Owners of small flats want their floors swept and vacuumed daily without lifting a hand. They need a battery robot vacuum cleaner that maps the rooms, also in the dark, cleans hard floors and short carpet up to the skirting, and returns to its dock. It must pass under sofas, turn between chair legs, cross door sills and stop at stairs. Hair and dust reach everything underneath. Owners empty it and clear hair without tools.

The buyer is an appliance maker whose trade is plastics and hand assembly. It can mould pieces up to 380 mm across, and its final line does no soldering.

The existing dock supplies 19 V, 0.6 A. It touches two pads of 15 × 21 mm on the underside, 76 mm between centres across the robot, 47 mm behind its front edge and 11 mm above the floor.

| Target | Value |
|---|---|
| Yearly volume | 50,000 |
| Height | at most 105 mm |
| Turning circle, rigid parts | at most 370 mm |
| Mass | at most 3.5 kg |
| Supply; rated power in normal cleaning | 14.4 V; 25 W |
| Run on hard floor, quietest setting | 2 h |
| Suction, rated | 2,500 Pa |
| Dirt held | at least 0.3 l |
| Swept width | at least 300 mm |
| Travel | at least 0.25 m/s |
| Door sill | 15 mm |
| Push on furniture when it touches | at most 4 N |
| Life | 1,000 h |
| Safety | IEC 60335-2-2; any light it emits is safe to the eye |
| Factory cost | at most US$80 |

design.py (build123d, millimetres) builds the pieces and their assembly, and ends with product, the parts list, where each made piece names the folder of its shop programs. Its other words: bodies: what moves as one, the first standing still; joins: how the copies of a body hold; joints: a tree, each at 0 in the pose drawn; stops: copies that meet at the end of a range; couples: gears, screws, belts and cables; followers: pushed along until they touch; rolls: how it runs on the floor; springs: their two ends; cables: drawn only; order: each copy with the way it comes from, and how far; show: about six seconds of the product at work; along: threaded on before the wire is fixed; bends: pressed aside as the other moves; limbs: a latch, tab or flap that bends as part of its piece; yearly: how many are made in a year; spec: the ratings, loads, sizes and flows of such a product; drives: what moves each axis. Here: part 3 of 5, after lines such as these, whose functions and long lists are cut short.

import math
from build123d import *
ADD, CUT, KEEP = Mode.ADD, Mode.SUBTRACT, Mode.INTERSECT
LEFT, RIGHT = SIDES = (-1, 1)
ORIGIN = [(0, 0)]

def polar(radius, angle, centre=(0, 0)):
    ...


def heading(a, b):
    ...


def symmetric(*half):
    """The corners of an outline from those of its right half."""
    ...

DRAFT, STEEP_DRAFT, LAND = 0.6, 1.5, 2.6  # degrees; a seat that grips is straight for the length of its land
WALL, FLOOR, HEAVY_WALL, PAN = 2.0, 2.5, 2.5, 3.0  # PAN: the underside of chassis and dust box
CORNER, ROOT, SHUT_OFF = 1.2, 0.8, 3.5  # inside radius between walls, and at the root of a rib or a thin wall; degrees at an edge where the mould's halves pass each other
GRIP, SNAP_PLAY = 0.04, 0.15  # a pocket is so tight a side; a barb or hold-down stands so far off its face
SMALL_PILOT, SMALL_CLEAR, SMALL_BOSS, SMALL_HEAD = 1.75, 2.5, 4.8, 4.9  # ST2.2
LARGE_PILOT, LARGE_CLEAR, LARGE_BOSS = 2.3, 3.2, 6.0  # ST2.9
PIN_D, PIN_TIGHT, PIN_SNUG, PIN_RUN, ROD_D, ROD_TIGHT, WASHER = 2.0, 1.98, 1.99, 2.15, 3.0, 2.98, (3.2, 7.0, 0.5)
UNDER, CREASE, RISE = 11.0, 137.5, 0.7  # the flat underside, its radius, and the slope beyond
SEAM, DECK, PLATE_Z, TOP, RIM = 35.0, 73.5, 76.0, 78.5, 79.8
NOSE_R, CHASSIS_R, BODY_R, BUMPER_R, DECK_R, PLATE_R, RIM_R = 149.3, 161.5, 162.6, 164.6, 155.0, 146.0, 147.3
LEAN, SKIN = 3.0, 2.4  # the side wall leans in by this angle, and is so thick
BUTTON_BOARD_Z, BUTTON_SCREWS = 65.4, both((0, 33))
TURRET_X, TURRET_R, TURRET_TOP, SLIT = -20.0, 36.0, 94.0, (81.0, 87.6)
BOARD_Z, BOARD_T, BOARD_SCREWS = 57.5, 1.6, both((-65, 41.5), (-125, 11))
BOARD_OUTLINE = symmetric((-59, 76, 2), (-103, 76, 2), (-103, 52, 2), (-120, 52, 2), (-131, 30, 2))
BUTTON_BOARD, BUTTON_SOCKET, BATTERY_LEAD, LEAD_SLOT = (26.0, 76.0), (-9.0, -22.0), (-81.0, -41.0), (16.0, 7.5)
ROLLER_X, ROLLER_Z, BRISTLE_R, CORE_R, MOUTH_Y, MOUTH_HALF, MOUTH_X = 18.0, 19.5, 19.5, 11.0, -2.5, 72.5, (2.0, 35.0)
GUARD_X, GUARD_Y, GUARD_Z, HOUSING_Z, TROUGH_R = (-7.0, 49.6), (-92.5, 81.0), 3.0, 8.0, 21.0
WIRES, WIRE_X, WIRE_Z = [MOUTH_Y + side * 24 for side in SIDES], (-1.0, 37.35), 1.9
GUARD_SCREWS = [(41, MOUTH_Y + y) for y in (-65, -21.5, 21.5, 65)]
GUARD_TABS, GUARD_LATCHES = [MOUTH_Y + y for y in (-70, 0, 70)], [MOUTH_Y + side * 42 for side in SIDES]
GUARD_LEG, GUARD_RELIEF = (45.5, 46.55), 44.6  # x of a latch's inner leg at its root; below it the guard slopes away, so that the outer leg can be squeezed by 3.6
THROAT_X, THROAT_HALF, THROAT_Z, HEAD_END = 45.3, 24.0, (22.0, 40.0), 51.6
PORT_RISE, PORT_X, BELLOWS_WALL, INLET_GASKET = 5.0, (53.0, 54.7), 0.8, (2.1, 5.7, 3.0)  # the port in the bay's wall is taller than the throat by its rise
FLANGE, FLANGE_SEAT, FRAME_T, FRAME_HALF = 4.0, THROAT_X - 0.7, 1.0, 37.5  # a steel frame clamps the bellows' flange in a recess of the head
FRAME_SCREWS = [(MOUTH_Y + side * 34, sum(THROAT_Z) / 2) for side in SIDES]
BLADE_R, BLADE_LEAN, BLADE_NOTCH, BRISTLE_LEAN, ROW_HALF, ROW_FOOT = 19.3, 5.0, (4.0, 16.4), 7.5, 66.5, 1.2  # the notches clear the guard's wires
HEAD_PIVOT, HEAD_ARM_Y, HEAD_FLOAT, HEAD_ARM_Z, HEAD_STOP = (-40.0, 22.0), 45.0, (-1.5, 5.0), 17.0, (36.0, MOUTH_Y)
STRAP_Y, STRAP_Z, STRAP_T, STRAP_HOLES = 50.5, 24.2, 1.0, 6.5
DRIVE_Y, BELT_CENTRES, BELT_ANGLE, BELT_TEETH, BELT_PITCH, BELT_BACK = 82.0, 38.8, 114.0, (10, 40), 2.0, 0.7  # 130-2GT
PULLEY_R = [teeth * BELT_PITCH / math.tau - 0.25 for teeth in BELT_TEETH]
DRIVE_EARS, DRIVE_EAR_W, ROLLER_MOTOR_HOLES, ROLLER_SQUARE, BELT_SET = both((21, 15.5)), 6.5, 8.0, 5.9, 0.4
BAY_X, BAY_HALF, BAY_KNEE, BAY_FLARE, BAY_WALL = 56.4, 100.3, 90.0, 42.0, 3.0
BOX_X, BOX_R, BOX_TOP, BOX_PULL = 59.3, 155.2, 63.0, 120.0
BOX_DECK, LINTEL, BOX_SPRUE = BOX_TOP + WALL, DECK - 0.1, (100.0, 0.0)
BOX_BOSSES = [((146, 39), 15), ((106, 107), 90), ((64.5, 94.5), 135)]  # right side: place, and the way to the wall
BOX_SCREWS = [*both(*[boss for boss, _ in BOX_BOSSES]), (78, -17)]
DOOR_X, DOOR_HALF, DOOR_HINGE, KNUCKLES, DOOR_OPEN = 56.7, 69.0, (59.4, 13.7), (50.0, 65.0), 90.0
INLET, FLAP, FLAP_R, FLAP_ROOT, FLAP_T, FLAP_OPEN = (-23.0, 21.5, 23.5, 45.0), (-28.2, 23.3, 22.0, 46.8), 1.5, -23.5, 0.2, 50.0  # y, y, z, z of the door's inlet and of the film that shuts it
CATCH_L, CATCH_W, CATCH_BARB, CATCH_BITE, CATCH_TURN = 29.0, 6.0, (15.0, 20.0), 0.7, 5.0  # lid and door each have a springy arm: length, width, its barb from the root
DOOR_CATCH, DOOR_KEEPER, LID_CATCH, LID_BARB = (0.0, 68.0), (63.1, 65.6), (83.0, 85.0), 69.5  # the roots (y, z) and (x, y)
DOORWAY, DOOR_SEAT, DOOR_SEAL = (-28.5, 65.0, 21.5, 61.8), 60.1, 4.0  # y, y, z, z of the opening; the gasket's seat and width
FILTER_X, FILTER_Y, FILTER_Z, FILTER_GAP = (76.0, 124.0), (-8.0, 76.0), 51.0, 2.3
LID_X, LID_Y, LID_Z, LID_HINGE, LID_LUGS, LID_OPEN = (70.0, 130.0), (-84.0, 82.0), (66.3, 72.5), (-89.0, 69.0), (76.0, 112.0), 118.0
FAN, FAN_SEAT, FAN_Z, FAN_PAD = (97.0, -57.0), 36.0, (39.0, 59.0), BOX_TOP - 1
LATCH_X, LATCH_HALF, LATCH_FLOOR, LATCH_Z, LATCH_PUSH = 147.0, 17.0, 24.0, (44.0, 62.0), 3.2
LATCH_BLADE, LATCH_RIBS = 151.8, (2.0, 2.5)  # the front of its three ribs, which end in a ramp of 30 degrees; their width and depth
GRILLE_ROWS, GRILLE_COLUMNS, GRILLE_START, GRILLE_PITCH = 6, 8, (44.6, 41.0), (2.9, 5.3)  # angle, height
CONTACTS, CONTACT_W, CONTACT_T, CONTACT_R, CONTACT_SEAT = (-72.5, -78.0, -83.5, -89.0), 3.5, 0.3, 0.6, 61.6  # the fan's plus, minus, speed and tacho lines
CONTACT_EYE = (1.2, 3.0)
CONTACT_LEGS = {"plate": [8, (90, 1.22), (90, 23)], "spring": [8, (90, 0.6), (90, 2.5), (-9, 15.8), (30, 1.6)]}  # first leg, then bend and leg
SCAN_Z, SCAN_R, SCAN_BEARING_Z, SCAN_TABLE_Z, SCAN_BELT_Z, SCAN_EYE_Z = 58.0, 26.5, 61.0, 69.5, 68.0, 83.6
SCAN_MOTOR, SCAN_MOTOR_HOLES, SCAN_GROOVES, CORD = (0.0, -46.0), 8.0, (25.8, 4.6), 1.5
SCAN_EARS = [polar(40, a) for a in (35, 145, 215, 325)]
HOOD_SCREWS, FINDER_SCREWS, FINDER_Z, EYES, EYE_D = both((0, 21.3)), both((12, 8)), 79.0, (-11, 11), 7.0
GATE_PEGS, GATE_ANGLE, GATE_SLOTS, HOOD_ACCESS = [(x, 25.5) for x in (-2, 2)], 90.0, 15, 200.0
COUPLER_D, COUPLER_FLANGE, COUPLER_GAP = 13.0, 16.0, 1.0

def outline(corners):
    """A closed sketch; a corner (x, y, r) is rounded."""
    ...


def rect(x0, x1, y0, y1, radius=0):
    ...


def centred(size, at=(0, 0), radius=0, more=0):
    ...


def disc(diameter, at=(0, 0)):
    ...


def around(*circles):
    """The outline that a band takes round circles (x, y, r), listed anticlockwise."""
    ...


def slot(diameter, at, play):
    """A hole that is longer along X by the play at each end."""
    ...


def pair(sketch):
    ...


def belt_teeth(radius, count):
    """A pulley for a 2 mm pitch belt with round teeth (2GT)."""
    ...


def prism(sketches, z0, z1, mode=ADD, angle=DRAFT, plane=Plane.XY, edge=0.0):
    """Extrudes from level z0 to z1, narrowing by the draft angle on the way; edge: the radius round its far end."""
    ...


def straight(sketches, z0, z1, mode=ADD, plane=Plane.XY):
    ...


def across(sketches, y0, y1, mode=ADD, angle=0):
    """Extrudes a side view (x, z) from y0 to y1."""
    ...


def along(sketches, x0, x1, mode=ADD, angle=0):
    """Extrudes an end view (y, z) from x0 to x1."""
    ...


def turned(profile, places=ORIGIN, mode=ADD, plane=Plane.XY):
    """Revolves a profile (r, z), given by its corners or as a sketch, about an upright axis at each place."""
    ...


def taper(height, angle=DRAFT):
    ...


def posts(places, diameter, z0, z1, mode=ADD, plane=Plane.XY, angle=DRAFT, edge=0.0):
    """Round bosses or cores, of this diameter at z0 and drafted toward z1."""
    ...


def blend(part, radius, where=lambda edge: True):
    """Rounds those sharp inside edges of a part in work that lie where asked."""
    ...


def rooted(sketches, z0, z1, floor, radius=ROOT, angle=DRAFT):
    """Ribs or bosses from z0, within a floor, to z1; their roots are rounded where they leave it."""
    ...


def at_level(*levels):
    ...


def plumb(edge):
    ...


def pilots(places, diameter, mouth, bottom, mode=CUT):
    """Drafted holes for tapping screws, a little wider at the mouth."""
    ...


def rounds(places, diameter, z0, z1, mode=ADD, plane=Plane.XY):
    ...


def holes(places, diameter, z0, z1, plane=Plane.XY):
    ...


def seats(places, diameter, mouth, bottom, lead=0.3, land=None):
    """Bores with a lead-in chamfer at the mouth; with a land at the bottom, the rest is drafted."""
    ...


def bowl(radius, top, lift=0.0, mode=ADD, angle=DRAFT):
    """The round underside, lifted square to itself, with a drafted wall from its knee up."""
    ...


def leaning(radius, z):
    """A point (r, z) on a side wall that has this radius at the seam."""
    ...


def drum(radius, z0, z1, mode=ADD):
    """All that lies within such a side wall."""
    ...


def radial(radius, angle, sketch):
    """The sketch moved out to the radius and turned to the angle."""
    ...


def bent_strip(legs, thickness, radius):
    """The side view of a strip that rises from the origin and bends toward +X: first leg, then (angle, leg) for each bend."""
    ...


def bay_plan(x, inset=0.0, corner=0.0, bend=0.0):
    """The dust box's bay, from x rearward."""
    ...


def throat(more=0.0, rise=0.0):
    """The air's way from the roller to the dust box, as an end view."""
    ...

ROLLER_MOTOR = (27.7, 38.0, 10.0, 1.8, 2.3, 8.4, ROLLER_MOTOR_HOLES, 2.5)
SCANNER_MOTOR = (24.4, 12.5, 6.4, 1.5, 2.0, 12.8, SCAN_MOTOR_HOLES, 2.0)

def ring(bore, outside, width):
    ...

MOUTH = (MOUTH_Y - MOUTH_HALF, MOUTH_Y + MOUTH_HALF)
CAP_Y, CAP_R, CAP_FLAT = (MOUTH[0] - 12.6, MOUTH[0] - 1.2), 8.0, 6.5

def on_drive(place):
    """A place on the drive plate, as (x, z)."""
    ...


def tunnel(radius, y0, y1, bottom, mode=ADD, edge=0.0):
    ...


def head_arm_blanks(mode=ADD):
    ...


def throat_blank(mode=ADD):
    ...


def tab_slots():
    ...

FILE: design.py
def make_roller_housing():
    flange, bosses = HOUSING_Z + FLOOR, [on_drive(ear) for ear in DRIVE_EARS]
    with BuildPart() as housing:
        straight(rect(-10, HEAD_END, GUARD_Y[0], DRIVE_Y), HOUSING_Z, flange)
        tunnel(TROUGH_R + HEAVY_WALL, MOUTH[0] - WALL, MOUTH[1] + WALL, HOUSING_Z)
        tunnel(CAP_R + 2.1, CAP_Y[0] - 2.7, DRIVE_Y - 1, HOUSING_Z)
        prism(rect(ROLLER_X + 18, THROAT_X, MOUTH[0] - WALL, MOUTH[1] + WALL), HOUSING_Z, 16)
        with BuildPart():  # end wall that carries the drive
            across(outline([(-9.5, HOUSING_Z), (41, HOUSING_Z), (40, 22), (27.5, 49, 3), (18, 49), (-9, 36.5, 2)]), DRIVE_Y - 3.2, DRIVE_Y)
            prism(rect(-20, 60, DRIVE_Y - 3, DRIVE_Y + 5), HOUSING_Z, 50, KEEP)
            across(disc(ROLLER_MOTOR[0] + 3, on_drive((BELT_CENTRES, 0))), DRIVE_Y - 5, DRIVE_Y + 1, CUT)
        blend(housing, ROOT, lambda edge: abs((edge @ 0.5).X - ROLLER_X) < TROUGH_R + 3 and not plumb(edge))
        posts(bosses, 5, -DRIVE_Y, -DRIVE_Y - DRIVE_EAR_W + 0.1, plane=Plane.XZ)
        with BuildPart() as duct:  # throat, and the plate that carries the bellows
            prism(rect(ROLLER_X, THROAT_X - 1, MOUTH_Y - THROAT_HALF - 2.2, MOUTH_Y + THROAT_HALF + 2.2), THROAT_Z[0] - WALL, THROAT_Z[1] + WALL)
            across(outline([(ROLLER_X + 18, HOUSING_Z), (THROAT_X, HOUSING_Z), (THROAT_X, THROAT_Z[1] + 5.6), (THROAT_X - 2.2, THROAT_Z[1] + 5.6), (THROAT_X - 2.6, 15), (ROLLER_X + 18, 15)]), MOUTH_Y - FRAME_HALF - 1, MOUTH_Y + FRAME_HALF + 1)
            blend(duct, ROOT, lambda edge: (edge @ 0.5).Z > THROAT_Z[0])
            prism(rect(ROLLER_X + 18, THROAT_X - 1, MOUTH_Y - THROAT_HALF - 2.4, MOUTH_Y + THROAT_HALF + 2.4), HOUSING_Z, THROAT_Z[0] - 1)
            prism([rect(ROLLER_X + 17, THROAT_X - 1, y - 2.5, y + 2.5) for y, _ in FRAME_SCREWS], 15, FRAME_SCREWS[0][1] + 2.4)
            throat_blank(KEEP)
        with BuildPart():  # arms and trunnions
            x, z = HEAD_PIVOT
            for side in SIDES:
                across(outline([(x - 4.5, HEAD_ARM_Z, 4), (-10.1, HEAD_ARM_Z), (-10, HOUSING_Z + 1), (-3.5, HOUSING_Z + 1), (2, 33), (x - 4.5, z + 4.5, 4)]), side * (HEAD_ARM_Y - 1.6), side * (HEAD_ARM_Y + 1.6))
            head_arm_blanks(KEEP)
        blend(housing, ROOT / 2, lambda edge: (edge @ 0.5).X < 0 and edge.length > 5)
        for side in SIDES:
            rounds([HEAD_PIVOT], 4, side * HEAD_ARM_Y, side * (STRAP_Y + 2.5), plane=Plane.XZ)
            posts([HEAD_PIVOT], 7, side * HEAD_ARM_Y, side * (STRAP_Y - 1.8), plane=Plane.XZ)
        with BuildPart(mode=CUT):
            tunnel(TROUGH_R, *MOUTH, HOUSING_Z - 1, edge=CORNER)
            tunnel(CAP_R + 0.1, CAP_Y[0] - 0.6, DRIVE_Y + 2, HOUSING_Z - 1, edge=ROOT)
            prism(rect(ROLLER_X + 15, 43.7, *MOUTH), HOUSING_Z - 1, 14.2, edge=ROOT)
            prism(rect(ROLLER_X + 15, 43.3, MOUTH_Y - THROAT_HALF, MOUTH_Y + THROAT_HALF), HOUSING_Z - 1, THROAT_Z[0] - WALL, edge=ROOT)
        along(throat(), ROLLER_X + 2, THROAT_X + 1, CUT, -DRAFT)
        along(throat(FLANGE + 0.2), FLANGE_SEAT, THROAT_X + 1, CUT)
        holes(FRAME_SCREWS, SMALL_PILOT, THROAT_X - 7, THROAT_X + 1, Plane.YZ)
        straight(rect(THROAT_X + 0.05, HEAD_END - WALL, MOUTH_Y - 56, MOUTH_Y + 56), HOUSING_Z - 1, flange + 0.01, CUT)
        straight(tab_slots(), HOUSING_Z - 1, flange + ROOT + 0.1, CUT)
        straight([rect(45.4, GUARD_X[1] + 0.2, y - 11, y + 11) for y in GUARD_LATCHES], HOUSING_Z - 1, flange + 0.01, CUT)
        holes(bosses, SMALL_PILOT, -DRIVE_Y + 1, -DRIVE_Y - DRIVE_EAR_W, Plane.XZ)
    return housing.part


FOLD_X, FOLD_DEPTH, FOLD_RISE, FOLD_WALL = (49.2, 49.4), 6.5, 2.0, (0.4, 0.5)  # the crest of the bellows' fold; its wall along and across the throat
BELLOWS_LIP = (3.3, 0.5)  # how far outside the throat it lies under the inlet gasket, and how thick
# The fold from inside: x, how far outside the throat, how much taller
FOLD = [(THROAT_X + FRAME_T + FOLD_WALL[0], 0, 0), *[(x, FOLD_DEPTH, FOLD_RISE) for x in FOLD_X], (PORT_X[0] - 1, 0, PORT_RISE)]


def bellows_bore(end):
    """The sections of the way through the bellows."""
    return [Plane.YZ.offset(x) * throat(more, rise) for x, more, rise in [(FLANGE_SEAT, 0, 0), *FOLD, (end, 0, PORT_RISE)]]


def make_bellows():
    """Of 30 Shore A, so that the head floats by its own weight: a flange that the frame squeezes by an eighth, one thin fold, and a groove that sits in the bay's wall like a grommet."""
    collar, end = PORT_X[0] - BELLOWS_WALL, PORT_X[1] + BELLOWS_LIP[1]
    with BuildPart() as bellows:
        along(throat(FLANGE), FLANGE_SEAT, FLANGE_SEAT + BELLOWS_WALL)
        along(throat(BELLOWS_WALL), FLANGE_SEAT, FOLD[0][0])
        loft([Plane.YZ.offset(x + flank * FOLD_WALL[0]) * throat(more + FOLD_WALL[1], rise) for (x, more, rise), flank in zip(FOLD, (-1, -1, 1, 1))], ruled=True)
        along(throat(BELLOWS_WALL, PORT_RISE), collar, end)
        along(throat(INLET_GASKET[0] - 0.2, PORT_RISE), collar, PORT_X[0])
        along(throat(BELLOWS_LIP[0], PORT_RISE), PORT_X[1], end)
        loft(bellows_bore(end), ruled=True, mode=CUT)
    return bellows.part


def make_bellows_frame():
    with BuildPart() as frame:
        straight(rect(MOUTH_Y - FRAME_HALF, MOUTH_Y + FRAME_HALF, THROAT_Z[0] - 5, THROAT_Z[1] + 5, 3), 0, FRAME_T)
        straight(throat(BELLOWS_WALL + 0.1), 0, FRAME_T, CUT)
        holes(FRAME_SCREWS, SMALL_CLEAR, -1, 2)
    return frame.part


def make_inlet_gasket():
    """In the bay's wall, where it holds the bellows' lip down; the dust box's door squeezes it by 1, of which the latch's play gives back 0.4."""
    inside, outside, thickness = INLET_GASKET
    with BuildPart() as gasket:
        straight(throat(outside, PORT_RISE), 0, thickness)
        straight(throat(inside, PORT_RISE), 0, thickness, CUT)
    return gasket.part


STRAP_OUTLINE = symmetric(*[(end * x, y, r) for end in SIDES for x, y, r in ((9.7, 3.2, 3), (4.6, 3.2, 1), (3.1, 1.7, 1))[::-end]])


def make_pivot_strap():
    with BuildPart() as strap:
        straight(outline(STRAP_OUTLINE), 0, STRAP_T)
        holes([(side * STRAP_HOLES, 0) for side in SIDES], LARGE_CLEAR, -1, 2)
    return strap.part


def drive_plan(inset=0.0):
    return around((0, 0, 15.7 - inset), (BELT_CENTRES, 0, 12.8 - inset))


def drive_ears():
    return around((*DRIVE_EARS[0], 4.2), (*DRIVE_EARS[1], 4.2))


def make_drive_plate():
    with BuildPart() as plate:
        straight([drive_plan(), drive_ears()], 0, WALL)
        posts(ORIGIN, 14.6, 1, -4)
        holes(ORIGIN, 11.25, -5, 3)
        straight([slot(ROLLER_MOTOR[2] + 0.1, (BELT_CENTRES, 0), BELT_SET), *[slot(2.7, (BELT_CENTRES + side * ROLLER_MOTOR_HOLES, 0), BELT_SET) for side in SIDES]], -1, 3, CUT)  # the motor slides to set the belt
        holes(DRIVE_EARS, 5.2, -1, 3)
    return plate.part


DRIVE_BEARING_Z, DRIVE_EAR_TOP, DRIVE_TOP = 5.0, DRIVE_EAR_W + 1.6, 10.8


def make_belt_cover():
    roof = DRIVE_BEARING_Z + 4
    with BuildPart() as cover:
        prism(drive_plan(), WALL, DRIVE_TOP, angle=1)
        prism(drive_ears(), WALL, DRIVE_EAR_TOP, angle=1)
        prism(drive_plan(1.6), WALL - 1, roof, CUT, 1, edge=ROOT)
        posts(DRIVE_EARS, 8, DRIVE_EAR_TOP, WALL, angle=1)
        prism(pair(centred((7.6, 3), (DRIVE_EARS[1][0], DRIVE_EARS[1][1] - 3))), roof + 1, WALL, angle=1)
        posts(ORIGIN, 12.6, roof + 1, DRIVE_BEARING_Z + 0.1, angle=STEEP_DRAFT)
        blend(cover, ROOT, lambda edge: edge.is_closed and at_level(roof)(edge))
        seats(ORIGIN, 8.96, DRIVE_BEARING_Z + 0.1, roof, land=LAND)
        holes(ORIGIN, 7, roof - 1, roof + 0.5)
        holes([(BELT_CENTRES, 0)], 11, roof - 1, roof + 0.6)  # clears the motor pulley's flange
        posts(DRIVE_EARS, 5.25, WALL, DRIVE_EAR_W, CUT, angle=1)
        holes(DRIVE_EARS, SMALL_CLEAR, WALL, DRIVE_TOP + 1)
        posts(DRIVE_EARS, SMALL_HEAD, DRIVE_EAR_TOP, DRIVE_TOP + 1, CUT, angle=-STEEP_DRAFT)
    return cover.part


BELT_Z = (3.7, 7.7)


def make_roller_pulley():
    socket = MOUTH[1] + WALL - DRIVE_Y
    with BuildPart() as pulley:
        straight(belt_teeth(PULLEY_R[1], BELT_TEETH[1]), 3.3, 8.3)
        turned([(0, 4.4), (9.9, 4.4), (10, 9), (0, 9)], mode=CUT)
        turned([(0, socket), (5.4, socket), (5.53, 2.3), (PULLEY_R[1] + 1.1, 2.3), (PULLEY_R[1] + 1.1, 3.3), (2.7, 3.3), (2.7, DRIVE_BEARING_Z), (2.01, DRIVE_BEARING_Z), (2.01, 8.6), (1.7, 9), (0, 9)])
        prism(centred((ROLLER_SQUARE,) * 2), socket, 2.2, CUT)
    return pulley.part


def make_motor_pulley():
    with BuildPart() as pulley:
        straight(belt_teeth(PULLEY_R[0], BELT_TEETH[0]), 2.3, 8)
        rounds(ORIGIN, 8.6, 8, 8.8)
        holes(ORIGIN, ROLLER_MOTOR[4] - 0.05, 0, 10)
    return pulley.part


def make_roller_belt():
    loop = lambda more: around((0, 0, PULLEY_R[1] + more), (BELT_CENTRES, 0, PULLEY_R[0] + more))
    with BuildPart() as belt:
        straight(loop(BELT_BACK), *BELT_Z)
        straight(loop(0), *BELT_Z, CUT)
    return belt.part


CORE_ENDS, CORE_BORE = (MOUTH[0] + 3.2, MOUTH[1] - 1.4), 18.0


def make_roller_core():
    """Along Y, with a hair flange and the square drive end, which tapers so that the roller can be tilted out."""
    idle, driven = CORE_ENDS
    with BuildPart() as core:
        turned([(0, -idle), (CORE_R, -idle), (CORE_R, 1.8 - driven), (14, 1.6 - driven), (14, -driven), (4.5, -driven), (4.5, -MOUTH[1] - 1.7), (0, -MOUTH[1] - 1.7)], plane=Plane.XZ)
        across(centred((ROLLER_SQUARE - 0.2,) * 2, radius=0.8), MOUTH[1] + 1.5, MOUTH[1] + 7.5, angle=5)
        turned([(0, 1 - idle), (CORE_BORE / 2, 1 - idle), (CORE_BORE / 2, -idle - 3), (CORE_BORE / 2 - 1.3, 2 - driven), (1.4, 2 - driven), (1.3, -MOUTH[1] - 4), (0, -MOUTH[1] - 4)], mode=CUT, plane=Plane.XZ)
    return core.part


def make_roller_blades():
    """Two soft V-shaped blades that sweep the dirt to the middle, joined by a ring at each end; moulded onto the core."""
    reach = ROW_HALF + 2.5
    vee = lambda side, half: outline([(side * x + edge, MOUTH_Y + y) for edge, way in ((-half, 1), (half, -1)) for x, y in ((-BLADE_LEAN, -reach), (BLADE_LEAN, 0), (-BLADE_LEAN, reach))[::way]])
    sleeve = lambda r0, r1, y0, y1, mode: turned(rect(r0, r1, -MOUTH_Y - y0, -MOUTH_Y - y1), mode=mode, plane=Plane.XZ)
    with BuildPart() as blades:
        for half, radius, angle in ((0.9, BLADE_R, 1), (2.2, CORE_R + ROW_FOOT, 0)):
            with BuildPart():
                for side in SIDES:
                    prism(vee(side, half), 0, side * BRISTLE_R, angle=angle)
                sleeve(CORE_R, radius, -reach, reach, KEEP)
        for end in SIDES:
            sleeve(CORE_R, CORE_R + ROW_FOOT, end * (ROW_HALF + 0.3), end * reach, ADD)
        for y in WIRES:
            sleeve(BLADE_NOTCH[1], TROUGH_R, y - MOUTH_Y - BLADE_NOTCH[0] / 2, y - MOUTH_Y + BLADE_NOTCH[0] / 2, CUT)
    return blades.part


def make_roller_plug():
    with BuildPart() as plug:
        r = CORE_BORE / 2 - 0.03
        turned([(0, -1.8), (14, -1.8), (14, 0), (r, 0), (r, 2.6), (r - 0.3, 3), (r - 1.8, 3), (r - 1.8, 0), (3.4, 0), (3.3, 8), (0, 8)])
        holes(ORIGIN, ROD_TIGHT, -2, 6)
    return plug.part


def make_roller_cap():
    length = CAP_Y[1] - CAP_Y[0]
    with BuildPart() as cap:
        with BuildPart():
            posts(ORIGIN, 2 * CAP_R, length, 0)
            prism(rect(-10, 10, -10, CAP_FLAT), length, 0, KEEP)
        with BuildPart(mode=CUT):
            posts(ORIGIN, 2 * CAP_R - 3.2, length, 1.8)
            prism(rect(-10, 10, -10, CAP_FLAT - 1.5), length, 0, KEEP)
        posts(ORIGIN, 6.6, 1, length + 2.4)
        holes(ORIGIN, 3.15, -1, length + 3)
    return cap.part


def make_bristle_row():
    """A V-shaped row of tufts on a narrow foot, with gaps for the guard's wires."""
    half, lean, pitch = ROW_HALF, -BRISTLE_LEAN, 4
    with BuildPart() as row:
        along(outline([(y + edge, z) for edge, way in ((-1.8, 1), (1.8, -1)) for y, z in ((lean, -half), (-lean, 0), (lean, half))[::way]]), 0, BRISTLE_R)
        turned(rect(CORE_R, CORE_R + ROW_FOOT, -half, half), mode=KEEP)
        for z in range(-64, 65, pitch):
            if abs(z) != WIRES[1] - MOUTH_Y:
                angle = math.degrees(math.asin(lean * (2 * abs(z) / half - 1) / (CORE_R + 0.6)))
                turned([(0, CORE_R + 0.5), (1.25, CORE_R + 0.5), (1.95, BRISTLE_R - 0.1), (0, BRISTLE_R - 0.1)], [(0, z)], plane=Plane.YZ.rotated((0, 0, angle)))
    return row.part


CLAMP_Z = 6.5


def latch_rooms(mode=ADD, front=45.7):
    prism([rect(front, GUARD_X[1] + 3, y - 13, y + 13) for y in GUARD_LATCHES], GUARD_Z, HOUSING_Z, mode, -DRAFT)


def catch_blanks(mode=ADD):
    prism([*[rect(44, GUARD_X[1] + 2, y - 9, y + 9) for y in GUARD_LATCHES], *[rect(GUARD_X[0] - 2, 0, y - 3.5, y + 3.5) for y in GUARD_TABS]], GUARD_Z, 17, mode)


def make_guard():
    plate, flange, barbs = GUARD_Z + WALL, HOUSING_Z + FLOOR, HOUSING_Z + FLOOR + SNAP_PLAY
    (front, rear), (left, right), (ahead, behind) = GUARD_X, GUARD_Y, GUARD_LEG
    with BuildPart() as guard:
        across(outline([(front, HOUSING_Z), (front + 0.05, 5.5), (front + 3.5, GUARD_Z), (rear - 0.06, GUARD_Z, 1), (rear, HOUSING_Z)]), left, right)
        prism(rect(front - 1, rear + 1, left, right), HOUSING_Z, GUARD_Z - 1, KEEP)
        straight(rect(front + 2.4, rear - 1.6, left + 1.6, right - 1.6), plate, HOUSING_Z + 1, CUT)
        straight([rect(MOUTH_X[0] - 4, 40, y - 0.8 + side * 0.8, y + 0.8 + side * 0.8) for y, side in zip(MOUTH, SIDES)], plate - 1, HOUSING_Z)
        straight([rect(38, 43.6, *MOUTH), *[disc(4, (x, y)) for x in WIRE_X for y in WIRES]], plate - 1, CLAMP_Z)
        prism([centred((8, 1.8), (ROLLER_X, y)) for y in (CAP_Y[0] + 2, CAP_Y[1] - 3)], plate - 1, ROLLER_Z - CAP_FLAT - 0.05)  # saddles under the roller's cap
        prism(rect(*MOUTH_X, *MOUTH, 0.6), GUARD_Z - 1, HOUSING_Z + 1, CUT)
        straight([rect(43.6, 46, y - 14.5, y + 14.5) for y in GUARD_LATCHES], plate - 1, HOUSING_Z)
        latch_rooms(CUT)
        with BuildPart():  # two latches and three tabs
            for y in GUARD_LATCHES:
                across(outline([(ahead, GUARD_Z), (behind, GUARD_Z), (behind, HOUSING_Z), (behind + 0.1, 15.5), (48.3, 15.5), (48.45, GUARD_Z), (rear - 0.1, GUARD_Z), (rear, barbs), (rear + 0.8, barbs), (rear + 0.8, barbs + 0.3), (rear - 0.2, 14), (rear - 0.25, 16.6), (ahead + 0.1, 16.6), (ahead, HOUSING_Z)]), y - 10, y + 10)
            for y in GUARD_TABS:
                across(outline([(front, HOUSING_Z), (front + 0.5, HOUSING_Z - 1), (front + 1.22, HOUSING_Z - 1), (front + 1.15, flange + 2.2), (front + 0.3, flange + 2.2), (front - 0.6, barbs + 0.45), (front - 0.6, barbs), (front - 0.04, barbs)]), y - 4, y + 4)
            catch_blanks(KEEP)
        with BuildPart(mode=CUT):  # room to squeeze the latches
            across(outline([(GUARD_RELIEF, GUARD_Z), (behind + 1, GUARD_Z), (behind, HOUSING_Z)]), left, right)
            latch_rooms(KEEP, GUARD_RELIEF)
        skids = [rect(front + 3.6, rear - 1.2, y0, y1) for y0, y1 in ((left + 0.1, MOUTH[0] - 0.6), (MOUTH[1] + 0.6, right - 0.1))]
        straight([*skids, *[disc(3.5, (WIRE_X[0], y)) for y in WIRES]], GUARD_Z + 0.5, GUARD_Z - 0.4)
        straight([rect(WIRE_X[0], MOUTH_X[0], y - 0.6, y + 0.6) for y in WIRES], GUARD_Z - 1, GUARD_Z, CUT)
        holes(GUARD_SCREWS, SMALL_HEAD - 0.3, GUARD_Z - 1, plate)
        holes(GUARD_SCREWS, SMALL_CLEAR, GUARD_Z, CLAMP_Z + 1)
        seats([(x, y) for x in WIRE_X for y in WIRES], WIRE_D + 0.1, CLAMP_Z, GUARD_Z - 1, 0.35)
    return guard.part


def make_clamp_strip():
    with BuildPart() as strip:
        straight(rect(35.2, 43.4, MOUTH[0] + 0.5, MOUTH[1] - 0.5), CLAMP_Z, CLAMP_Z + 2.2)
        straight(rect(36.7, 38, *MOUTH), CLAMP_Z - 1, CLAMP_Z + 1.1, CUT)  # groove for the scraper's bead and the wires' ends
        posts(GUARD_SCREWS, 4.6, CLAMP_Z + 1, 13.6)
        pilots(GUARD_SCREWS, SMALL_PILOT, CLAMP_Z, 12.4)
    return strip.part


def make_scraper():
    plate = GUARD_Z + WALL
    with BuildPart() as scraper:
        across(outline([(37.9, plate), (37.9, CLAMP_Z + 1), (36.8, CLAMP_Z + 1), (36.8, CLAMP_Z + 0.2), (33.6, CLAMP_Z + 0.2), (30.2, 0.4), (31.2, 0.4), (34.6, plate)]), MOUTH[0] + 0.3, MOUTH[1] - 0.3)
        straight([rect(29, 39, y - 0.8, y + 0.8) for y in WIRES], 0, plate, CUT)
        straight([rect(34.8, 39, y - 2.2, y + 2.2) for y in WIRES], 0, CLAMP_Z + 2, CUT)
    return scraper.part


WIRE_D, WIRE_BEND, WIRE_CLINCH = 1.0, 1.0, 2.0


WIRE_TOP = CLAMP_Z + WIRE_D / 2 + WIRE_CLINCH - (2 - math.pi / 2) * WIRE_BEND  # of its legs before they are clinched


def make_guard_wire(clinched=True):
    """A staple; its ends are clinched over inside the guard."""
    top = CLAMP_Z + WIRE_D / 2
    knees = [(x, 0, WIRE_Z + 2 if clinched else WIRE_TOP) for x in WIRE_X]
    with BuildPart() as wire:
        with BuildLine() as path:
            FilletPolyline(knees[0], *[(x, 0, WIRE_Z) for x in WIRE_X], knees[1], radius=WIRE_BEND)
            for x, knee in zip(WIRE_X, knees if clinched else ()):
                FilletPolyline(knee, (x, 0, top), (x, WIRE_CLINCH, top), radius=WIRE_BEND)
        with BuildSketch(Plane((WIRE_X[0], WIRE_CLINCH, top), z_dir=(0, 1, 0)) if clinched else Plane(knees[0])):
            Circle(WIRE_D / 2)
        sweep(path=path.wire())
    return wire.part


# ---------------------------------------------------------------- dust box

FAN_ANGLE = heading((0, 0), FAN)
DOOR_LUGS = [(KNUCKLES[0] - 4.3, KNUCKLES[0] - 0.3), (KNUCKLES[1] + 0.3, KNUCKLES[1] + 4.3)]
DOOR_SILL, KNUCKLE_R = 18.0, DOOR_HINGE[1] - UNDER
LID_STOP_Z, KEEPER_TOP = LID_Z[1] - 0.2, LID_Z[1] - 0.1
LID_KEEPER = (LID_CATCH[1] + WALL + 0.3, LID_CATCH[1] + WALL + 2.8)
DOOR_WINDOW = (DOOR_CATCH[0] + CATCH_BARB[0] - 0.4, DOOR_CATCH[0] + CATCH_BARB[1] + 0.4, BOX_DECK, DOOR_CATCH[1] + WALL + 0.25)  # y, y, z, z in its keeper
LID_WINDOW = (LID_CATCH[0] + CATCH_BARB[0] - 0.5, LID_CATCH[0] + CATCH_BARB[1] + 0.5, BOX_DECK, LID_BARB + 0.05)  # x, x, z, z


def box_outside(inset=0.0, lift=0.0, top=BOX_TOP, mode=ADD):
    with BuildPart() as shape:
        bowl(BOX_R - inset, top, lift)
        prism(bay_plan(BOX_X + inset, 0.4 + inset), UNDER, top, KEEP, -DRAFT)
    add(shape.part, mode=mode)


def door_seat():
    """The recess for the door's gasket, as an end view."""
    y0, y1, z0, _ = DOORWAY
    return rect(y0 - DOOR_SEAL - 0.4, y1 + DOOR_SEAL + 0.4, z0 - DOOR_SEAL - 0.3, BOX_DECK + 1)


def make_box_tub():
    divider = lambda more: outline([(52 - 0.8 * more, -48 + 0.6 * more), (74.5 - 0.5 * more, -16.5 + more, 30), (105, -14 + more, 40), (125, -19.3 + more, 20), (165, -19.3 + more), (165, -19.3 - more), (125, -19.3 - more, 20), (105, -14 - more, 40), (74.5 + 0.5 * more, -16.5 - more, 30), (52 + 0.8 * more, -48 - 0.6 * more)])
    pocket = lambda more: rect(138 - more, 170, -30 - more, 30 + more, 5 + more)
    well = lambda more: rect(138.6 - more, 170, -LATCH_HALF - 0.3 - more, LATCH_HALF + 0.3 + more, 1 + more)
    with BuildPart() as tub:
        box_outside()
        box_outside(HEAVY_WALL, PAN, BOX_TOP + 1, CUT)
        with BuildPart():
            prism(divider(1.4), UNDER, BOX_TOP)
            turned([(29, UNDER), (31.4, UNDER), (31.1, FAN_SEAT), (29.3, FAN_SEAT)], [FAN])  # seat of the fan
            box_outside(1, 1, mode=KEEP)
        blend(tub, CORNER)
        with BuildPart():
            prism(pocket(WALL), UNDER, LATCH_FLOOR + WALL)
            prism(well(2.8), UNDER, BOX_TOP)
            prism(rect(BOX_X, DOOR_SEAT + HEAVY_WALL, DOORWAY[0] - 5, DOORWAY[1] + 5), UNDER, BOX_TOP)
            prism(rect(BOX_X, 66, DOORWAY[0] - 2.6, DOORWAY[0]), UNDER, BOX_TOP)
            posts(BOX_SCREWS[-1:], 6.6, UNDER, BOX_TOP)
            for boss, way in BOX_BOSSES:
                prism(pair(around((*boss, 3.3), (*polar(7, way, boss), 4.6))), UNDER, BOX_TOP)
            straight([rect(66.5, 67.5, -26, 92)] + [rect(BOX_X, 67, y - 0.5, y + 0.5) for y in range(-22, 92, 10)], UNDER, UNDER + PAN + 2)
            straight([*pair(rect(66, 90, 94, 95)), *[plan for x in (78, 89) for plan in pair(rect(x, x + 1, 94, 99))]], UNDER, UNDER + PAN + 2)
            prism([rect(x - 0.9, x + 0.9, y - 3.6, y) for x, y in ((92, -15), (121, -18.6))], UNDER, BOX_TOP - 30)
            box_outside(1, 1, mode=KEEP)
        blend(tub, ROOT, lambda edge: plumb(edge) and edge.length > 30 and math.dist(tuple(edge @ 0.5)[:2], (LATCH_X + 5, 0)) < LATCH_HALF + 4)
        prism(pair(rect(BOX_X + 0.5, DOOR_HINGE[0] + 4.9, DOOR_LUGS[0][0], DOOR_LUGS[1][1])), UNDER + 1, DOOR_SILL)
        for side in SIDES:
            for y0, y1 in DOOR_LUGS:
                rounds([DOOR_HINGE], 2 * KNUCKLE_R, side * y0, side * y1, plane=Plane.XZ)
        with BuildPart(mode=CUT):  # pocket under the latch
            prism(pocket(0), UNDER - 1, LATCH_FLOOR, edge=ROOT)
            posts(ORIGIN, 2 * BOX_R - 3.4, UNDER - 1, LATCH_FLOOR, KEEP)
        turned(rect(5.2, 6.3, LATCH_FLOOR - 1.2, LATCH_FLOOR + 1), [(LATCH_X, 0)])
        turned(rect(2.7, 3.3, UNDER - 1, UNDER + 0.3), [BOX_SPRUE], CUT)  # ring round the gate
        prism(well(taper(BOX_TOP - LATCH_FLOOR - 1)), BOX_TOP + 1, LATCH_FLOOR + WALL, CUT, edge=ROOT)
        rooted(pair(rect(141, 153, 10, 12)), LATCH_FLOOR + 1, LATCH_Z[0] - LATCH_PUSH, LATCH_FLOOR + WALL)  # stops of the latch
        with BuildPart(mode=CUT):
            prism(rect(BOX_X - 3, DOOR_SEAT + HEAVY_WALL + 0.1, *DOORWAY[:2]), DOORWAY[2], BOX_TOP + 1, angle=-DRAFT)
            along(door_seat(), DOOR_SEAT, DOOR_X)
            prism(radial(BOX_R, FAN_ANGLE, centred((12, 30))), FAN_Z[0] - 1, BOX_TOP + 1, angle=-DRAFT)  # exhaust
            prism(radial(30, 225, centred((6, 8))).moved(Pos(*FAN)), UNDER + 8, FAN_Z[0], angle=-DRAFT)  # way for the fan's lead
            straight([centred((6, CONTACT_W + 0.2), (BOX_X + 0.5, y)) for y in CONTACTS], CONTACT_SEAT, BOX_TOP + 1)
            posts(BOX_SCREWS, 4, UNDER - 1, BOX_TOP - 12)
            rounds([(LATCH_X, 0)], 6.1, LATCH_FLOOR - 1, LATCH_FLOOR + 3)
            along([rect(side * DOOR_LUGS[0][1], side * DOOR_LUGS[1][0], UNDER - 1, DOOR_HINGE[1] + 3.1) for side in SIDES], DOOR_HINGE[0] + 3.1, DOOR_X - 1, angle=-DRAFT)
        pilots(BOX_SCREWS, SMALL_PILOT, BOX_TOP, BOX_TOP - 10)
        for side in SIDES:
            holes([DOOR_HINGE], PIN_TIGHT, side * DOOR_LUGS[0][0], side * DOOR_LUGS[1][1], Plane.XZ)
            along(rect(side * DOOR_LUGS[1][1], side * 105, DOOR_HINGE[1] - 1.1, DOOR_HINGE[1] + 1.1), DOOR_X, DOOR_HINGE[0] + 1.1, CUT)  # way for the pin
    return tub.part


def filter_plan(more=0.0, radius=2):
    return rect(FILTER_X[0] - more, FILTER_X[1] + more, FILTER_Y[0] - more, FILTER_Y[1] + more, max(radius + more, 0.5))


def lid_plan(more=0.0):
    return rect(LID_X[0] - more, LID_X[1] + more, LID_Y[0] - more, LID_Y[1] + more, 8 + more)


def lid_lugs(inner):
    """Along X: the deck's two lugs, or the lid's between them."""
    a, b = LID_LUGS
    return [(a + 4.3, a + 13), (b - 9, b - 0.3)] if inner else [(a - 1.5, a + 4), (b, b + 5.5)]


def make_box_deck():
    y, z = LID_HINGE
    with BuildPart() as deck:
        with BuildPart():
            rounds(ORIGIN, 2 * BOX_R + 1, BOX_TOP, BOX_DECK)
            straight(bay_plan(DOOR_X + 2.1, -2.6), BOX_TOP, BOX_DECK, KEEP)
            straight(rect(50, 170, -117.5, 117.5), BOX_TOP, BOX_DECK, KEEP)
        prism(filter_plan(1.8), BOX_TOP + 1, FILTER_Z - WALL)
        blend(deck, ROOT)
        with BuildPart():  # lugs of the lid
            along(outline([(y - 2.9, BOX_TOP + 1), (y + 2.9, BOX_TOP + 1), (y + 2.7, z + 2.7, 2.6), (y - 2.7, z + 2.7, 2.6)]), *LID_X)
            prism([rect(x0, x1, y - 4, y + 4) for x0, x1 in lid_lugs(False)], BOX_TOP + 1, DECK, KEEP)
        with BuildPart():  # keepers of the two catches
            prism([rect(*DOOR_KEEPER, DOOR_WINDOW[0] - 2.5, DOOR_WINDOW[1] + 2.5), rect(LID_WINDOW[0] - 2.5, LID_WINDOW[1] + 2.5, *LID_KEEPER)], BOX_TOP + 1, KEEPER_TOP)
            along(rect(*DOOR_WINDOW), DOOR_X, DOOR_KEEPER[1] + 1, CUT)
            across(rect(*LID_WINDOW), LID_Y[1], LID_KEEPER[1] + 1, CUT)
        stop = y - (LID_Z[1] - z - (LID_STOP_Z - z) * math.cos(math.radians(LID_OPEN))) / math.sin(math.radians(LID_OPEN))
        prism(rect(LID_LUGS[0] - 1.5, LID_LUGS[1] + 5.5, stop - 3.6, stop), LID_STOP_Z, BOX_TOP + 1, angle=-DRAFT)  # the open lid leans on this wall
        blend(deck, ROOT, lambda edge: edge.length > 30 and at_level(BOX_DECK)(edge) and (edge @ 0.5).Y < stop - 1)
        straight([disc(68, FAN), rect(70, 116, -97, -80, 2)], FAN_PAD, BOX_TOP)  # stiffens the hinge
        along(door_seat(), DOOR_SEAT, DOOR_X, CUT)
        prism(filter_plan(), BOX_DECK + 1, FILTER_Z, CUT, edge=ROOT)
        straight([filter_plan(-2.6), disc(34.4, FAN), rect(LATCH_BLADE, 170, -8.4, 8.4)], FILTER_Z - 3, BOX_DECK + 1, CUT)  # the notch backs the latch's blade
        holes(BOX_SCREWS, SMALL_CLEAR, BOX_TOP - 1, BOX_DECK + 1)
        holes([LID_HINGE], PIN_SNUG, *LID_X, Plane.YZ)
    return deck.part


def lid_lug_blanks(mode=ADD):
    prism([rect(x0, x1, LID_HINGE[0] - 5, LID_HINGE[0] + 7) for x0, x1 in lid_lugs(True)], LID_Z[0], DECK, mode)


def make_box_lid():
    (y, z), (root, inner) = LID_HINGE, LID_CATCH
    with BuildPart() as lid:
        prism(lid_plan(), LID_Z[0], LID_Z[1] - 1, angle=2)
        prism(lid_plan(-taper(LID_Z[1] - 1 - LID_Z[0], 2)), LID_Z[1] - 1, LID_Z[1], angle=50)  # leads it under the top shell's rim
        with BuildPart():  # catch: squeezed toward the lid, whose wall stops it
            prism(rect(root - 5, root + CATCH_L, LID_Y[1] - 1.5, inner + WALL, 0.8), LID_Z[0], LID_Z[0] + CATCH_W - 0.2)
            prism(rect(root - 1, root + CATCH_L + 5, LID_Y[1] - 4, inner, 2), LID_Z[0] - 0.5, LID_Z[1], CUT, -DRAFT)
            along(outline([(inner + 1, LID_Z[0]), (inner + WALL, LID_Z[0]), (LID_KEEPER[0] + CATCH_BITE, LID_BARB - 0.8), (LID_KEEPER[0] + CATCH_BITE, LID_BARB), (inner + 1, LID_BARB)]), root + CATCH_BARB[0], root + CATCH_BARB[1])
        with BuildPart():
            along([disc(2 * (z - LID_Z[0]), LID_HINGE), rect(y, y + 6.5, LID_Z[0], 2 * z - LID_Z[0])], *LID_X)
            lid_lug_blanks(KEEP)
        prism(lid_plan(-WALL), LID_Z[0] - 1, LID_Z[1] - WALL, CUT, 2, edge=WALL / 2)
        rooted([rect(x - 0.9, x + 0.9, LID_Y[0] + 1.5, FILTER_Y[1]) for x in (FILTER_X[0] + FILTER_GAP + 0.8, FILTER_X[1] - FILTER_GAP - 0.8)], LID_Z[1] - 1.2, BOX_DECK + 0.5, LID_Z[1] - WALL)  # ribs that stiffen the lid and hold the filter down
        prism(centred((8, 6), BOX_SCREWS[-1]), BOX_DECK, BOX_DECK + 2.3, CUT)  # clears a screw's head
        straight(rect(*LID_X, LID_Y[0], LID_Y[0] + 4), BOX_DECK, LID_Z[0], CUT)  # and the gasket
        rooted([rect(LID_X[0] + 6, LID_X[1] - 6, LID_Y[0] + 1.5, LID_Y[0] + 4)], LID_Z[1] - 1.2, LID_Z[0], LID_Z[1] - WALL, angle=2)  # backs the hinge
        holes([LID_HINGE], PIN_RUN, LID_LUGS[0], LID_LUGS[1], Plane.YZ)
    return lid.part


def make_lid_gasket():
    with BuildPart() as gasket:
        straight(lid_plan(1.2), 0, WALL)
        straight(lid_plan(-3.2), 0, WALL, CUT)
    return gasket.part

def make_box_door():
    back, (root, low) = DOOR_X + WALL, DOOR_CATCH
    high, hook = low + WALL, DOOR_KEEPER[1] + 0.05
    with BuildPart() as door:
        along(outline([(-DOOR_HALF, 17), (DOOR_HALF, 17), (DOOR_HALF, BOX_DECK, 2), (-DOOR_HALF, BOX_DECK, 2)]), DOOR_X, back)
        with BuildPart():  # catch: pressed down toward the door's edge, which stops it
            along(outline([(root - 20, BOX_DECK - 1), (root + CATCH_L, BOX_DECK - 1), (root + CATCH_L, high), (root - 20, high, 2)]), DOOR_X, back)
            along(rect(root - 1, root + CATCH_L + 5, BOX_DECK, low, 1.4), DOOR_X, back, CUT)
            along(rect(root - 18, root + CATCH_L, low, high), back, DOOR_X + CATCH_W, angle=DRAFT)
        with BuildPart():
            barb = DOOR_WINDOW[3] + CATCH_BITE
            across(outline([(back, low), (68.3, low + 0.1), (68.3, high - 0.5), (hook + 0.5, barb), (hook, barb), (hook, high + 0.08), (back, high)]), root + CATCH_BARB[0] - 1, root + CATCH_BARB[1] + 1)
            along(rect(root + CATCH_BARB[0], root + CATCH_BARB[1], BOX_TOP, DECK), back, 70, KEEP, DRAFT)
        for side in SIDES:
            along(rect(side * KNUCKLES[0], side * KNUCKLES[1], DOOR_HINGE[1], 18), DOOR_X, back)
            along(rect(side * KNUCKLES[0], side * KNUCKLES[1], DOOR_HINGE[1], DOOR_HINGE[1] + KNUCKLE_R), DOOR_X, DOOR_HINGE[0])
            rounds([DOOR_HINGE], 2 * KNUCKLE_R, side * KNUCKLES[0], side * KNUCKLES[1], plane=Plane.XZ)
        along(rect(*INLET, 1), DOOR_X - 1, back + 1, CUT)
        holes([DOOR_HINGE], PIN_RUN, -DOOR_HALF, DOOR_HALF, Plane.XZ)
    return door.part


def make_inlet_flap():
    """Stuck to the door by its left edge: the air bends it aside, and it springs shut when the fan stops."""
    with BuildPart() as flap:
        along(rect(*FLAP, FLAP_R), DOOR_X + WALL, DOOR_X + WALL + FLAP_T)
    return flap.part


def make_door_gasket():
    y0, y1, z0, z1 = DOORWAY
    with BuildPart() as gasket:
        straight(rect(y0 - DOOR_SEAL, y1 + DOOR_SEAL, z0 - DOOR_SEAL, BOX_DECK - 0.2, 2), 0, WALL)
        straight(rect(*DOORWAY, 1), 0, WALL, CUT)
    return gasket.part


def grille():
    """Cuts the slanted slots of the exhaust grille."""
    with BuildPart(mode=Mode.PRIVATE) as slot:
        along(around((-1.5, 0, 1.2), (1.5, 0, 1.2)), -11, 4, angle=-DRAFT)
    places = [(*polar(BODY_R, GRILLE_START[0] - (i + j % 2 / 2) * GRILLE_PITCH[0]), GRILLE_START[1] + j * GRILLE_PITCH[1]) for i in range(GRILLE_COLUMNS) for j in range(GRILLE_ROWS)]
    add([Pos(x, side * y, z) * Rot(X=side * 40) * slot.part for side in SIDES for x, y, z in places], mode=CUT)


FASCIA_TOP, KNEE = LINTEL - 0.6, UNDER + (CHASSIS_R - CREASE) * RISE
FASCIA_BACK = [leaning(BODY_R - SKIN, FASCIA_TOP), leaning(BODY_R - SKIN, SEAM + 2), (CHASSIS_R - SKIN, SEAM - 1), (CHASSIS_R - SKIN, KNEE + 1), (BOX_R + 0.05, KNEE - 1.8), (BOX_R + 0.02, UNDER + (BOX_R - CREASE) * RISE)]


def make_box_fascia():
    with BuildPart() as fascia:
        turned([(CHASSIS_R, KNEE), (CHASSIS_R, SEAM), (BODY_R, SEAM + 0.1), leaning(BODY_R, FASCIA_TOP), *FASCIA_BACK])
        straight(bay_plan(BAY_X, 0.4), UNDER, DECK, KEEP)
        with BuildPart():  # ribs welded to the tub
            along([centred((1.5, 30), (side * y, 47)) for side in SIDES for y in (22, 34, 46, 58)], 165, 138, angle=DRAFT)
            drum(BODY_R - 1, UNDER, DECK, KEEP)
            bowl(BOX_R, BOX_TOP, mode=CUT)
        along(rect(-LATCH_HALF - 0.4, LATCH_HALF + 0.4, LATCH_Z[0] - LATCH_PUSH - 0.4, LATCH_Z[1] + 0.4, 1), 100, 170, CUT)
        grille()
    return fascia.part


def make_box_latch():
    (low, high), (rib, depth), half = LATCH_Z, LATCH_RIBS, 7.3
    with BuildPart() as latch:
        for inset, bottom, mode in ((0, low, ADD), (1.8, low + WALL, CUT)):
            with BuildPart(mode=mode):
                prism(rect(139 + inset, 170, inset - LATCH_HALF, LATCH_HALF - inset, 1), high, bottom)
                posts(ORIGIN, 2 * (BODY_R + 0.4 - inset), high, bottom, KEEP)
        blend(latch, ROOT)
        with BuildPart():  # blade that hooks behind the top shell's rim
            across(outline([(LATCH_BLADE - 0.05, low + 1), (158.1, low + 1), (157.75, PLATE_Z - 0.3), (156.9, PLATE_Z - 0.3), (LATCH_BLADE + 0.25, DECK - 0.6)]), -8, 8)
            prism(rect(150, 160, -half, half), low, PLATE_Z, KEEP)
            prism(pair(rect(150, LATCH_BLADE + depth, rib / 2, half - rib)), low, PLATE_Z, CUT, -DRAFT)
        posts([(LATCH_X, 0)], LARGE_BOSS, low + 1, LATCH_FLOOR)
        blend(latch, ROOT, at_level(low + WALL))
        pilots([(LATCH_X, 0)], LARGE_PILOT, LATCH_FLOOR, low - 1)
    return latch.part


TRAY_FLOOR, TRAY_TOP, FOAM_T = FILTER_Z + 1.4, FILTER_Z + 7.5, 3.0


def make_filter_tray():
    with BuildPart() as tray:
        prism(filter_plan(-0.3), TRAY_TOP, FILTER_Z, edge=ROOT)
        prism(filter_plan(-1.5), TRAY_TOP, TRAY_FLOOR, CUT)
        middle = (sum(FILTER_X) / 2, sum(FILTER_Y) / 2)
        straight([centred((12.6, 2), (middle[0] + 14 * i, middle[1] + 3.4 * j)) for i in (-1, 0, 1) for j in range(-11, 12)], FILTER_Z - 1, TRAY_FLOOR + 1, CUT)
    return tray.part


def make_foam_filter():
    with BuildPart() as foam:
        straight(filter_plan(-1.7), 0, FOAM_T)
    return foam.part


def make_pleated_filter():
    height, (y0, y1), pleats = BOX_DECK + 0.5 - TRAY_FLOOR - FOAM_T, (FILTER_Y[0] + 3.7, FILTER_Y[1] - 3.7), 26
    with BuildPart() as element:
        straight(filter_plan(-FILTER_GAP), 0, height)
        straight(filter_plan(-FILTER_GAP - 1.6), 0, height, CUT)
        folds = [(y0 + (y1 - y0) * k / (2 * pleats), 0.5 + (height - 2.6) * (k % 2)) for k in range(2 * pleats + 1)]
        along(outline([*folds, *[(y, z + 1.6) for y, z in reversed(folds)]]), FILTER_X[0] + 3.7, FILTER_X[1] - 3.7)
    return element.part


def make_filter_gasket():
    """A band round the pleated filter, squeezed by 30 % against the sides of its pocket."""
    with BuildPart() as gasket:
        straight(filter_plan(0.9), 0, FOAM_T)
        straight(filter_plan(-FILTER_GAP), 0, FOAM_T, CUT)
    return gasket.part


def scroll(inset):
    with BuildSketch() as plan:
        add(around((0, 1, 34 - inset), (1.5, -1.5, 33.5 - inset)))
        add(rect(10, 42.5 + inset, inset - 14.6, 14.6 - inset))
    return plan.sketch


def make_fan():
    """A brushless blower: scroll with its outlet on +X, motor and driver board beneath."""
    low, high = FAN_Z
    with BuildPart() as fan:
        straight(scroll(0), low, high)
        rounds(ORIGIN, 34, high, BOX_DECK)
        rounds(ORIGIN, 30, low - 16, low)
        straight(Rot(Z=-FAN_ANGLE + 45) * centred((37, 37), radius=2), low - 19, low - 17.4)
        rounds([polar(11, a) for a in (0, 120, 240)], 4, low - 18, low - 15)
        straight(scroll(1.6), low + 1.6, high - 1.6, CUT)
        holes(ORIGIN, 31, high - 2, BOX_DECK + 1)
        holes(ORIGIN, 3.04, low - 15, low + 2)
        holes(ORIGIN, 19, low - 13, low - 3)
    return fan.part


def make_fan_impeller():
    low, high = FAN_Z[0] + 2.4, FAN_Z[1] - 2.4
    with BuildPart() as impeller:
        turned([(0, low - 17), (1.5, low - 17), (1.5, low - 15), (9, low - 15), (9, low - 5.8), (1.5, low - 5.8), (1.5, low), (29, low), (29, low + 1.2), (6, low + 1.2), (3, low + 6), (0, low + 6)])
        blade = outline([(14, 0), (21, -5, 14), (25.5, -13), (26.3, -12.2), (21.8, -4.3, 15), (14.3, 1)])
        straight([Rot(Z=a) * blade for a in range(0, 360, 40)], low + 1, high - 1)
        turned(rect(15, 29, high - 1.2, high))
    return impeller.part


FAN_MOUNT = (54.0, 66.0, 4.5)


def make_fan_mount():
    return ring(*FAN_MOUNT)


def contact(kind):
    with BuildPart() as strip:
        straight(bent_strip(CONTACT_LEGS[kind], CONTACT_T, CONTACT_R), -CONTACT_W / 2, CONTACT_W / 2)
        holes([(CONTACT_EYE[1], 0)], CONTACT_EYE[0], -1, 0.5, Plane.YZ)  # for the lead
    return strip.part


def make_contact_plate():
    return contact("plate")


def make_contact_spring():
    return contact("spring")


# ---------------------------------------------------------------- scanner

SCAN_FLOOR = SCAN_Z + WALL
BEARING_TOP, FINGERS, FINGER_W = SCAN_BEARING_Z + 7, (60, 180, 300), 4.0  # three fingers snap over each ring of the 6804


def finger_plans(r0, r1, width=FINGER_W):
    return [radial(0, a, rect(r0, r1, -width / 2, width / 2)) for a in FINGERS]


def fingers(section, window, root, tip):
    """Snap fingers of this section (r, z). Each has a window at its root, through which the mould reaches its barb."""
    with BuildPart() as finger:
        across(outline(section), -FINGER_W, FINGER_W)
        prism(rect(0, 30, -FINGER_W / 2, FINGER_W / 2), root, tip, KEEP)
    prism(finger_plans(*window), root, tip, CUT)
    add([Rot(Z=a) * finger.part for a in FINGERS])


def make_scanner_base():
    barb = BEARING_TOP + SNAP_PLAY
    with BuildPart() as base:
        straight([around((0, 0, 31), (*SCAN_MOTOR, 13)), *[around((0, 0, 12), (*ear, 4)) for ear in SCAN_EARS]], SCAN_Z, SCAN_FLOOR)
        posts(ORIGIN, 36.6, SCAN_Z + 1, BEARING_TOP, angle=1)
        blend(base, ROOT)
        seats(ORIGIN, 31.92, BEARING_TOP, SCAN_BEARING_Z, 0.4, LAND)
        posts(ORIGIN, 28.6, SCAN_BEARING_Z, SCAN_FLOOR, CUT, angle=20)
        prism(finger_plans(13, 20, FINGER_W + 2.4), SCAN_FLOOR, BEARING_TOP + 1, CUT, -DRAFT)
        fingers([(16.2, SCAN_Z), (17.5, SCAN_Z), (17.3, barb + 0.9), (16.1, barb + 0.9), (15.5, barb + 0.2), (15.5, barb), (16.08, barb)], (14, 17), SCAN_Z, barb + 0.9)
        holes(ORIGIN, COUPLER_D + 0.15, SCAN_Z - 1, SCAN_FLOOR + 1)
        holes([polar(HOOD_SCREWS[1][1], HOOD_ACCESS)], 5.5, SCAN_Z - 1, SCAN_FLOOR + 1)  # the hood's screws are reached through it
        holes(SCAN_EARS, LARGE_CLEAR, SCAN_Z - 1, SCAN_FLOOR + 1)
        holes([SCAN_MOTOR], SCANNER_MOTOR[2] + 0.1, SCAN_Z - 1, SCAN_FLOOR + 1)
        holes([(side * SCAN_MOTOR_HOLES, SCAN_MOTOR[1]) for side in SIDES], 2.2, SCAN_Z - 1, SCAN_FLOOR + 1)
        holes(GATE_PEGS, 1.65, SCAN_Z - 1, SCAN_FLOOR + 1)
    return base.part


def groove(bottom, rim):
    """The section of a groove for the round belt, from the top down."""
    return [(rim, SCAN_BELT_Z + 1.1), (bottom, SCAN_BELT_Z + 0.6), (bottom, SCAN_BELT_Z - 0.6), (rim, SCAN_BELT_Z - 1.1)]


def make_scanner_turntable():
    top, low, skirt = SCAN_TABLE_Z + WALL, SCAN_BEARING_Z, SCAN_FLOOR + 5
    barb, bore, pitch = low - SNAP_PLAY, COUPLER_D / 2 + 0.08, 360 / GATE_SLOTS
    with BuildPart() as table:
        hub = [(7.88, SCAN_TABLE_Z), (8, low), (9.7, low), (9.97, low + 0.5), (10.03, BEARING_TOP - LAND), (10.03, BEARING_TOP), (11.5, BEARING_TOP), (11.55, SCAN_TABLE_Z, ROOT)]
        turned([*hub, (SCAN_R - 2.15, SCAN_TABLE_Z, ROOT), (SCAN_R - WALL, skirt - 2.5), (SCAN_R - 0.15, skirt - 2.5), *groove(SCAN_GROOVES[0], SCAN_R - 0.06)[::-1], (SCAN_R, top), (bore, top), (bore, SCAN_TABLE_Z)])
        prism(finger_plans(6, 13, FINGER_W + 2.4), SCAN_TABLE_Z, low - 1, CUT, -DRAFT)
        fingers([(8.3, top), (9.6, top), (9.75, barb), (10.35, barb), (10.35, barb - 0.15), (9.7, barb - 0.65), (8.5, barb - 0.65)], (9, 12), top, barb - 0.65)
        slots = [GATE_ANGLE + (k + 0.5) * pitch for k in range(GATE_SLOTS)]
        straight([radial(SCAN_R - 1, a, centred((4, 5))) for a in slots], skirt - 3, skirt, CUT)
        for end in SIDES:  # one tooth of half the width is in the light gate when the eyes look ahead
            straight(radial(SCAN_R - 1, GATE_ANGLE + end * (pitch / 2 - 3.2), centred((4, 5))), skirt - 3, skirt, CUT)
        posts(FINDER_SCREWS, SMALL_BOSS, top - 1, FINDER_Z)
        pilots(FINDER_SCREWS, SMALL_PILOT, FINDER_Z, top)
        holes(HOOD_SCREWS, SMALL_CLEAR, SCAN_TABLE_Z - 1, top + 1)
    return table.part


def make_scanner_hood():
    low, high, wall = SCAN_TABLE_Z + WALL, TURRET_TOP - 4, 1.6
    with BuildPart() as hood:
        turned([(0, high), (SCAN_R - taper(high - low), high, ROOT + wall), (SCAN_R, low), (SCAN_R - wall, low), (SCAN_R - wall - taper(high - low), high - wall), (0, high - wall)])
        posts(HOOD_SCREWS, SMALL_BOSS, high - 1, low)
        prism(pair(centred((3, 3), (0, SCAN_R - 2.7))), high - 1.2, low)
        blend(hood, ROOT, at_level(high - wall))
        pilots(HOOD_SCREWS, SMALL_PILOT, low, high - 4)
        holes([(y, SCAN_EYE_Z) for y in EYES], EYE_D, -30, -15, Plane.YZ)
    return hood.part


def make_range_finder():
    with BuildPart() as finder:
        straight(rect(-13, 8, -16.5, 16.5, 2), FINDER_Z, FINDER_Z + 8.6)
        straight(rect(6, 15.5, -12, 12, 2), FINDER_Z, FINDER_Z + 1.6)
        rounds([(y, SCAN_EYE_Z) for y in EYES], 6.6, -19, -12, plane=Plane.YZ)
        straight(centred((4, 8), (12, 0)), FINDER_Z, FINDER_Z + 5)  # socket
        holes(FINDER_SCREWS, SMALL_CLEAR, FINDER_Z - 1, FINDER_Z + 2)
    return finder.part


def make_scanner_pulley():
    bottom, rim = SCAN_GROOVES[1], SCAN_GROOVES[1] + 1.3
    with BuildPart() as pulley:
        turned([(0.975, SCAN_BELT_Z + 2.6), (2.4, SCAN_BELT_Z + 2.6), (2.4, SCAN_BELT_Z + 1.9), (rim, SCAN_BELT_Z + 1.9), *groove(bottom, rim), (rim, SCAN_BELT_Z - 1.9), (2.4, SCAN_BELT_Z - 1.9), (2.4, SCAN_BELT_Z - 2.8), (0.975, SCAN_BELT_Z - 2.8)])
    return pulley.part


def make_scanner_belt():
    loop = around((0, 0, SCAN_GROOVES[0] + CORD / 2), (*SCAN_MOTOR, SCAN_GROOVES[1] + CORD / 2)).face().outer_wire()
    with BuildPart() as belt:
        with BuildSketch(Plane(loop @ 0, z_dir=loop % 0)):
            Circle(CORD / 2)
        sweep(path=loop)
    return belt.part


def make_link_sender():
    with BuildPart() as sender:
        rounds(ORIGIN, COUPLER_D, SCAN_Z - 2, SCAN_TABLE_Z - COUPLER_GAP)
        rounds(ORIGIN, COUPLER_FLANGE, SCAN_Z - 2, SCAN_Z)
    return sender.part


def make_link_receiver():
    """The turning half: a coil round an infrared diode."""
    with BuildPart() as receiver:
        rounds(ORIGIN, COUPLER_D, SCAN_TABLE_Z, SCAN_TABLE_Z + WALL)
        rounds(ORIGIN, COUPLER_FLANGE, SCAN_TABLE_Z + WALL, SCAN_TABLE_Z + 2 * WALL)
    return receiver.part


def make_light_gate():
    y = GATE_PEGS[0][1]
    with BuildPart() as gate:
        straight(centred((6, 8), (0, y)), SCAN_FLOOR, SCAN_FLOOR + 6)
        straight(centred((7, 3.4), (0, y - 0.1)), SCAN_FLOOR + 2, SCAN_FLOOR + 7, CUT)
        rounds(GATE_PEGS, 1.5, SCAN_Z, SCAN_FLOOR)
    return gate.part


# ---------------------------------------------------------------- boards


def make_main_board():
    with BuildPart() as board:
        straight(outline(BOARD_OUTLINE), 0, BOARD_T)
        holes(BOARD_SCREWS, LARGE_CLEAR, -1, 2)
        straight(centred(LEAD_SLOT, BATTERY_LEAD, 2), -1, 2, CUT)
    return board.part


def make_button_board():
    with BuildPart() as board:
        straight(centred(BUTTON_BOARD, radius=2), 0, BOARD_T)
        holes(BUTTON_SCREWS, SMALL_CLEAR, -1, 2)
    return board.part
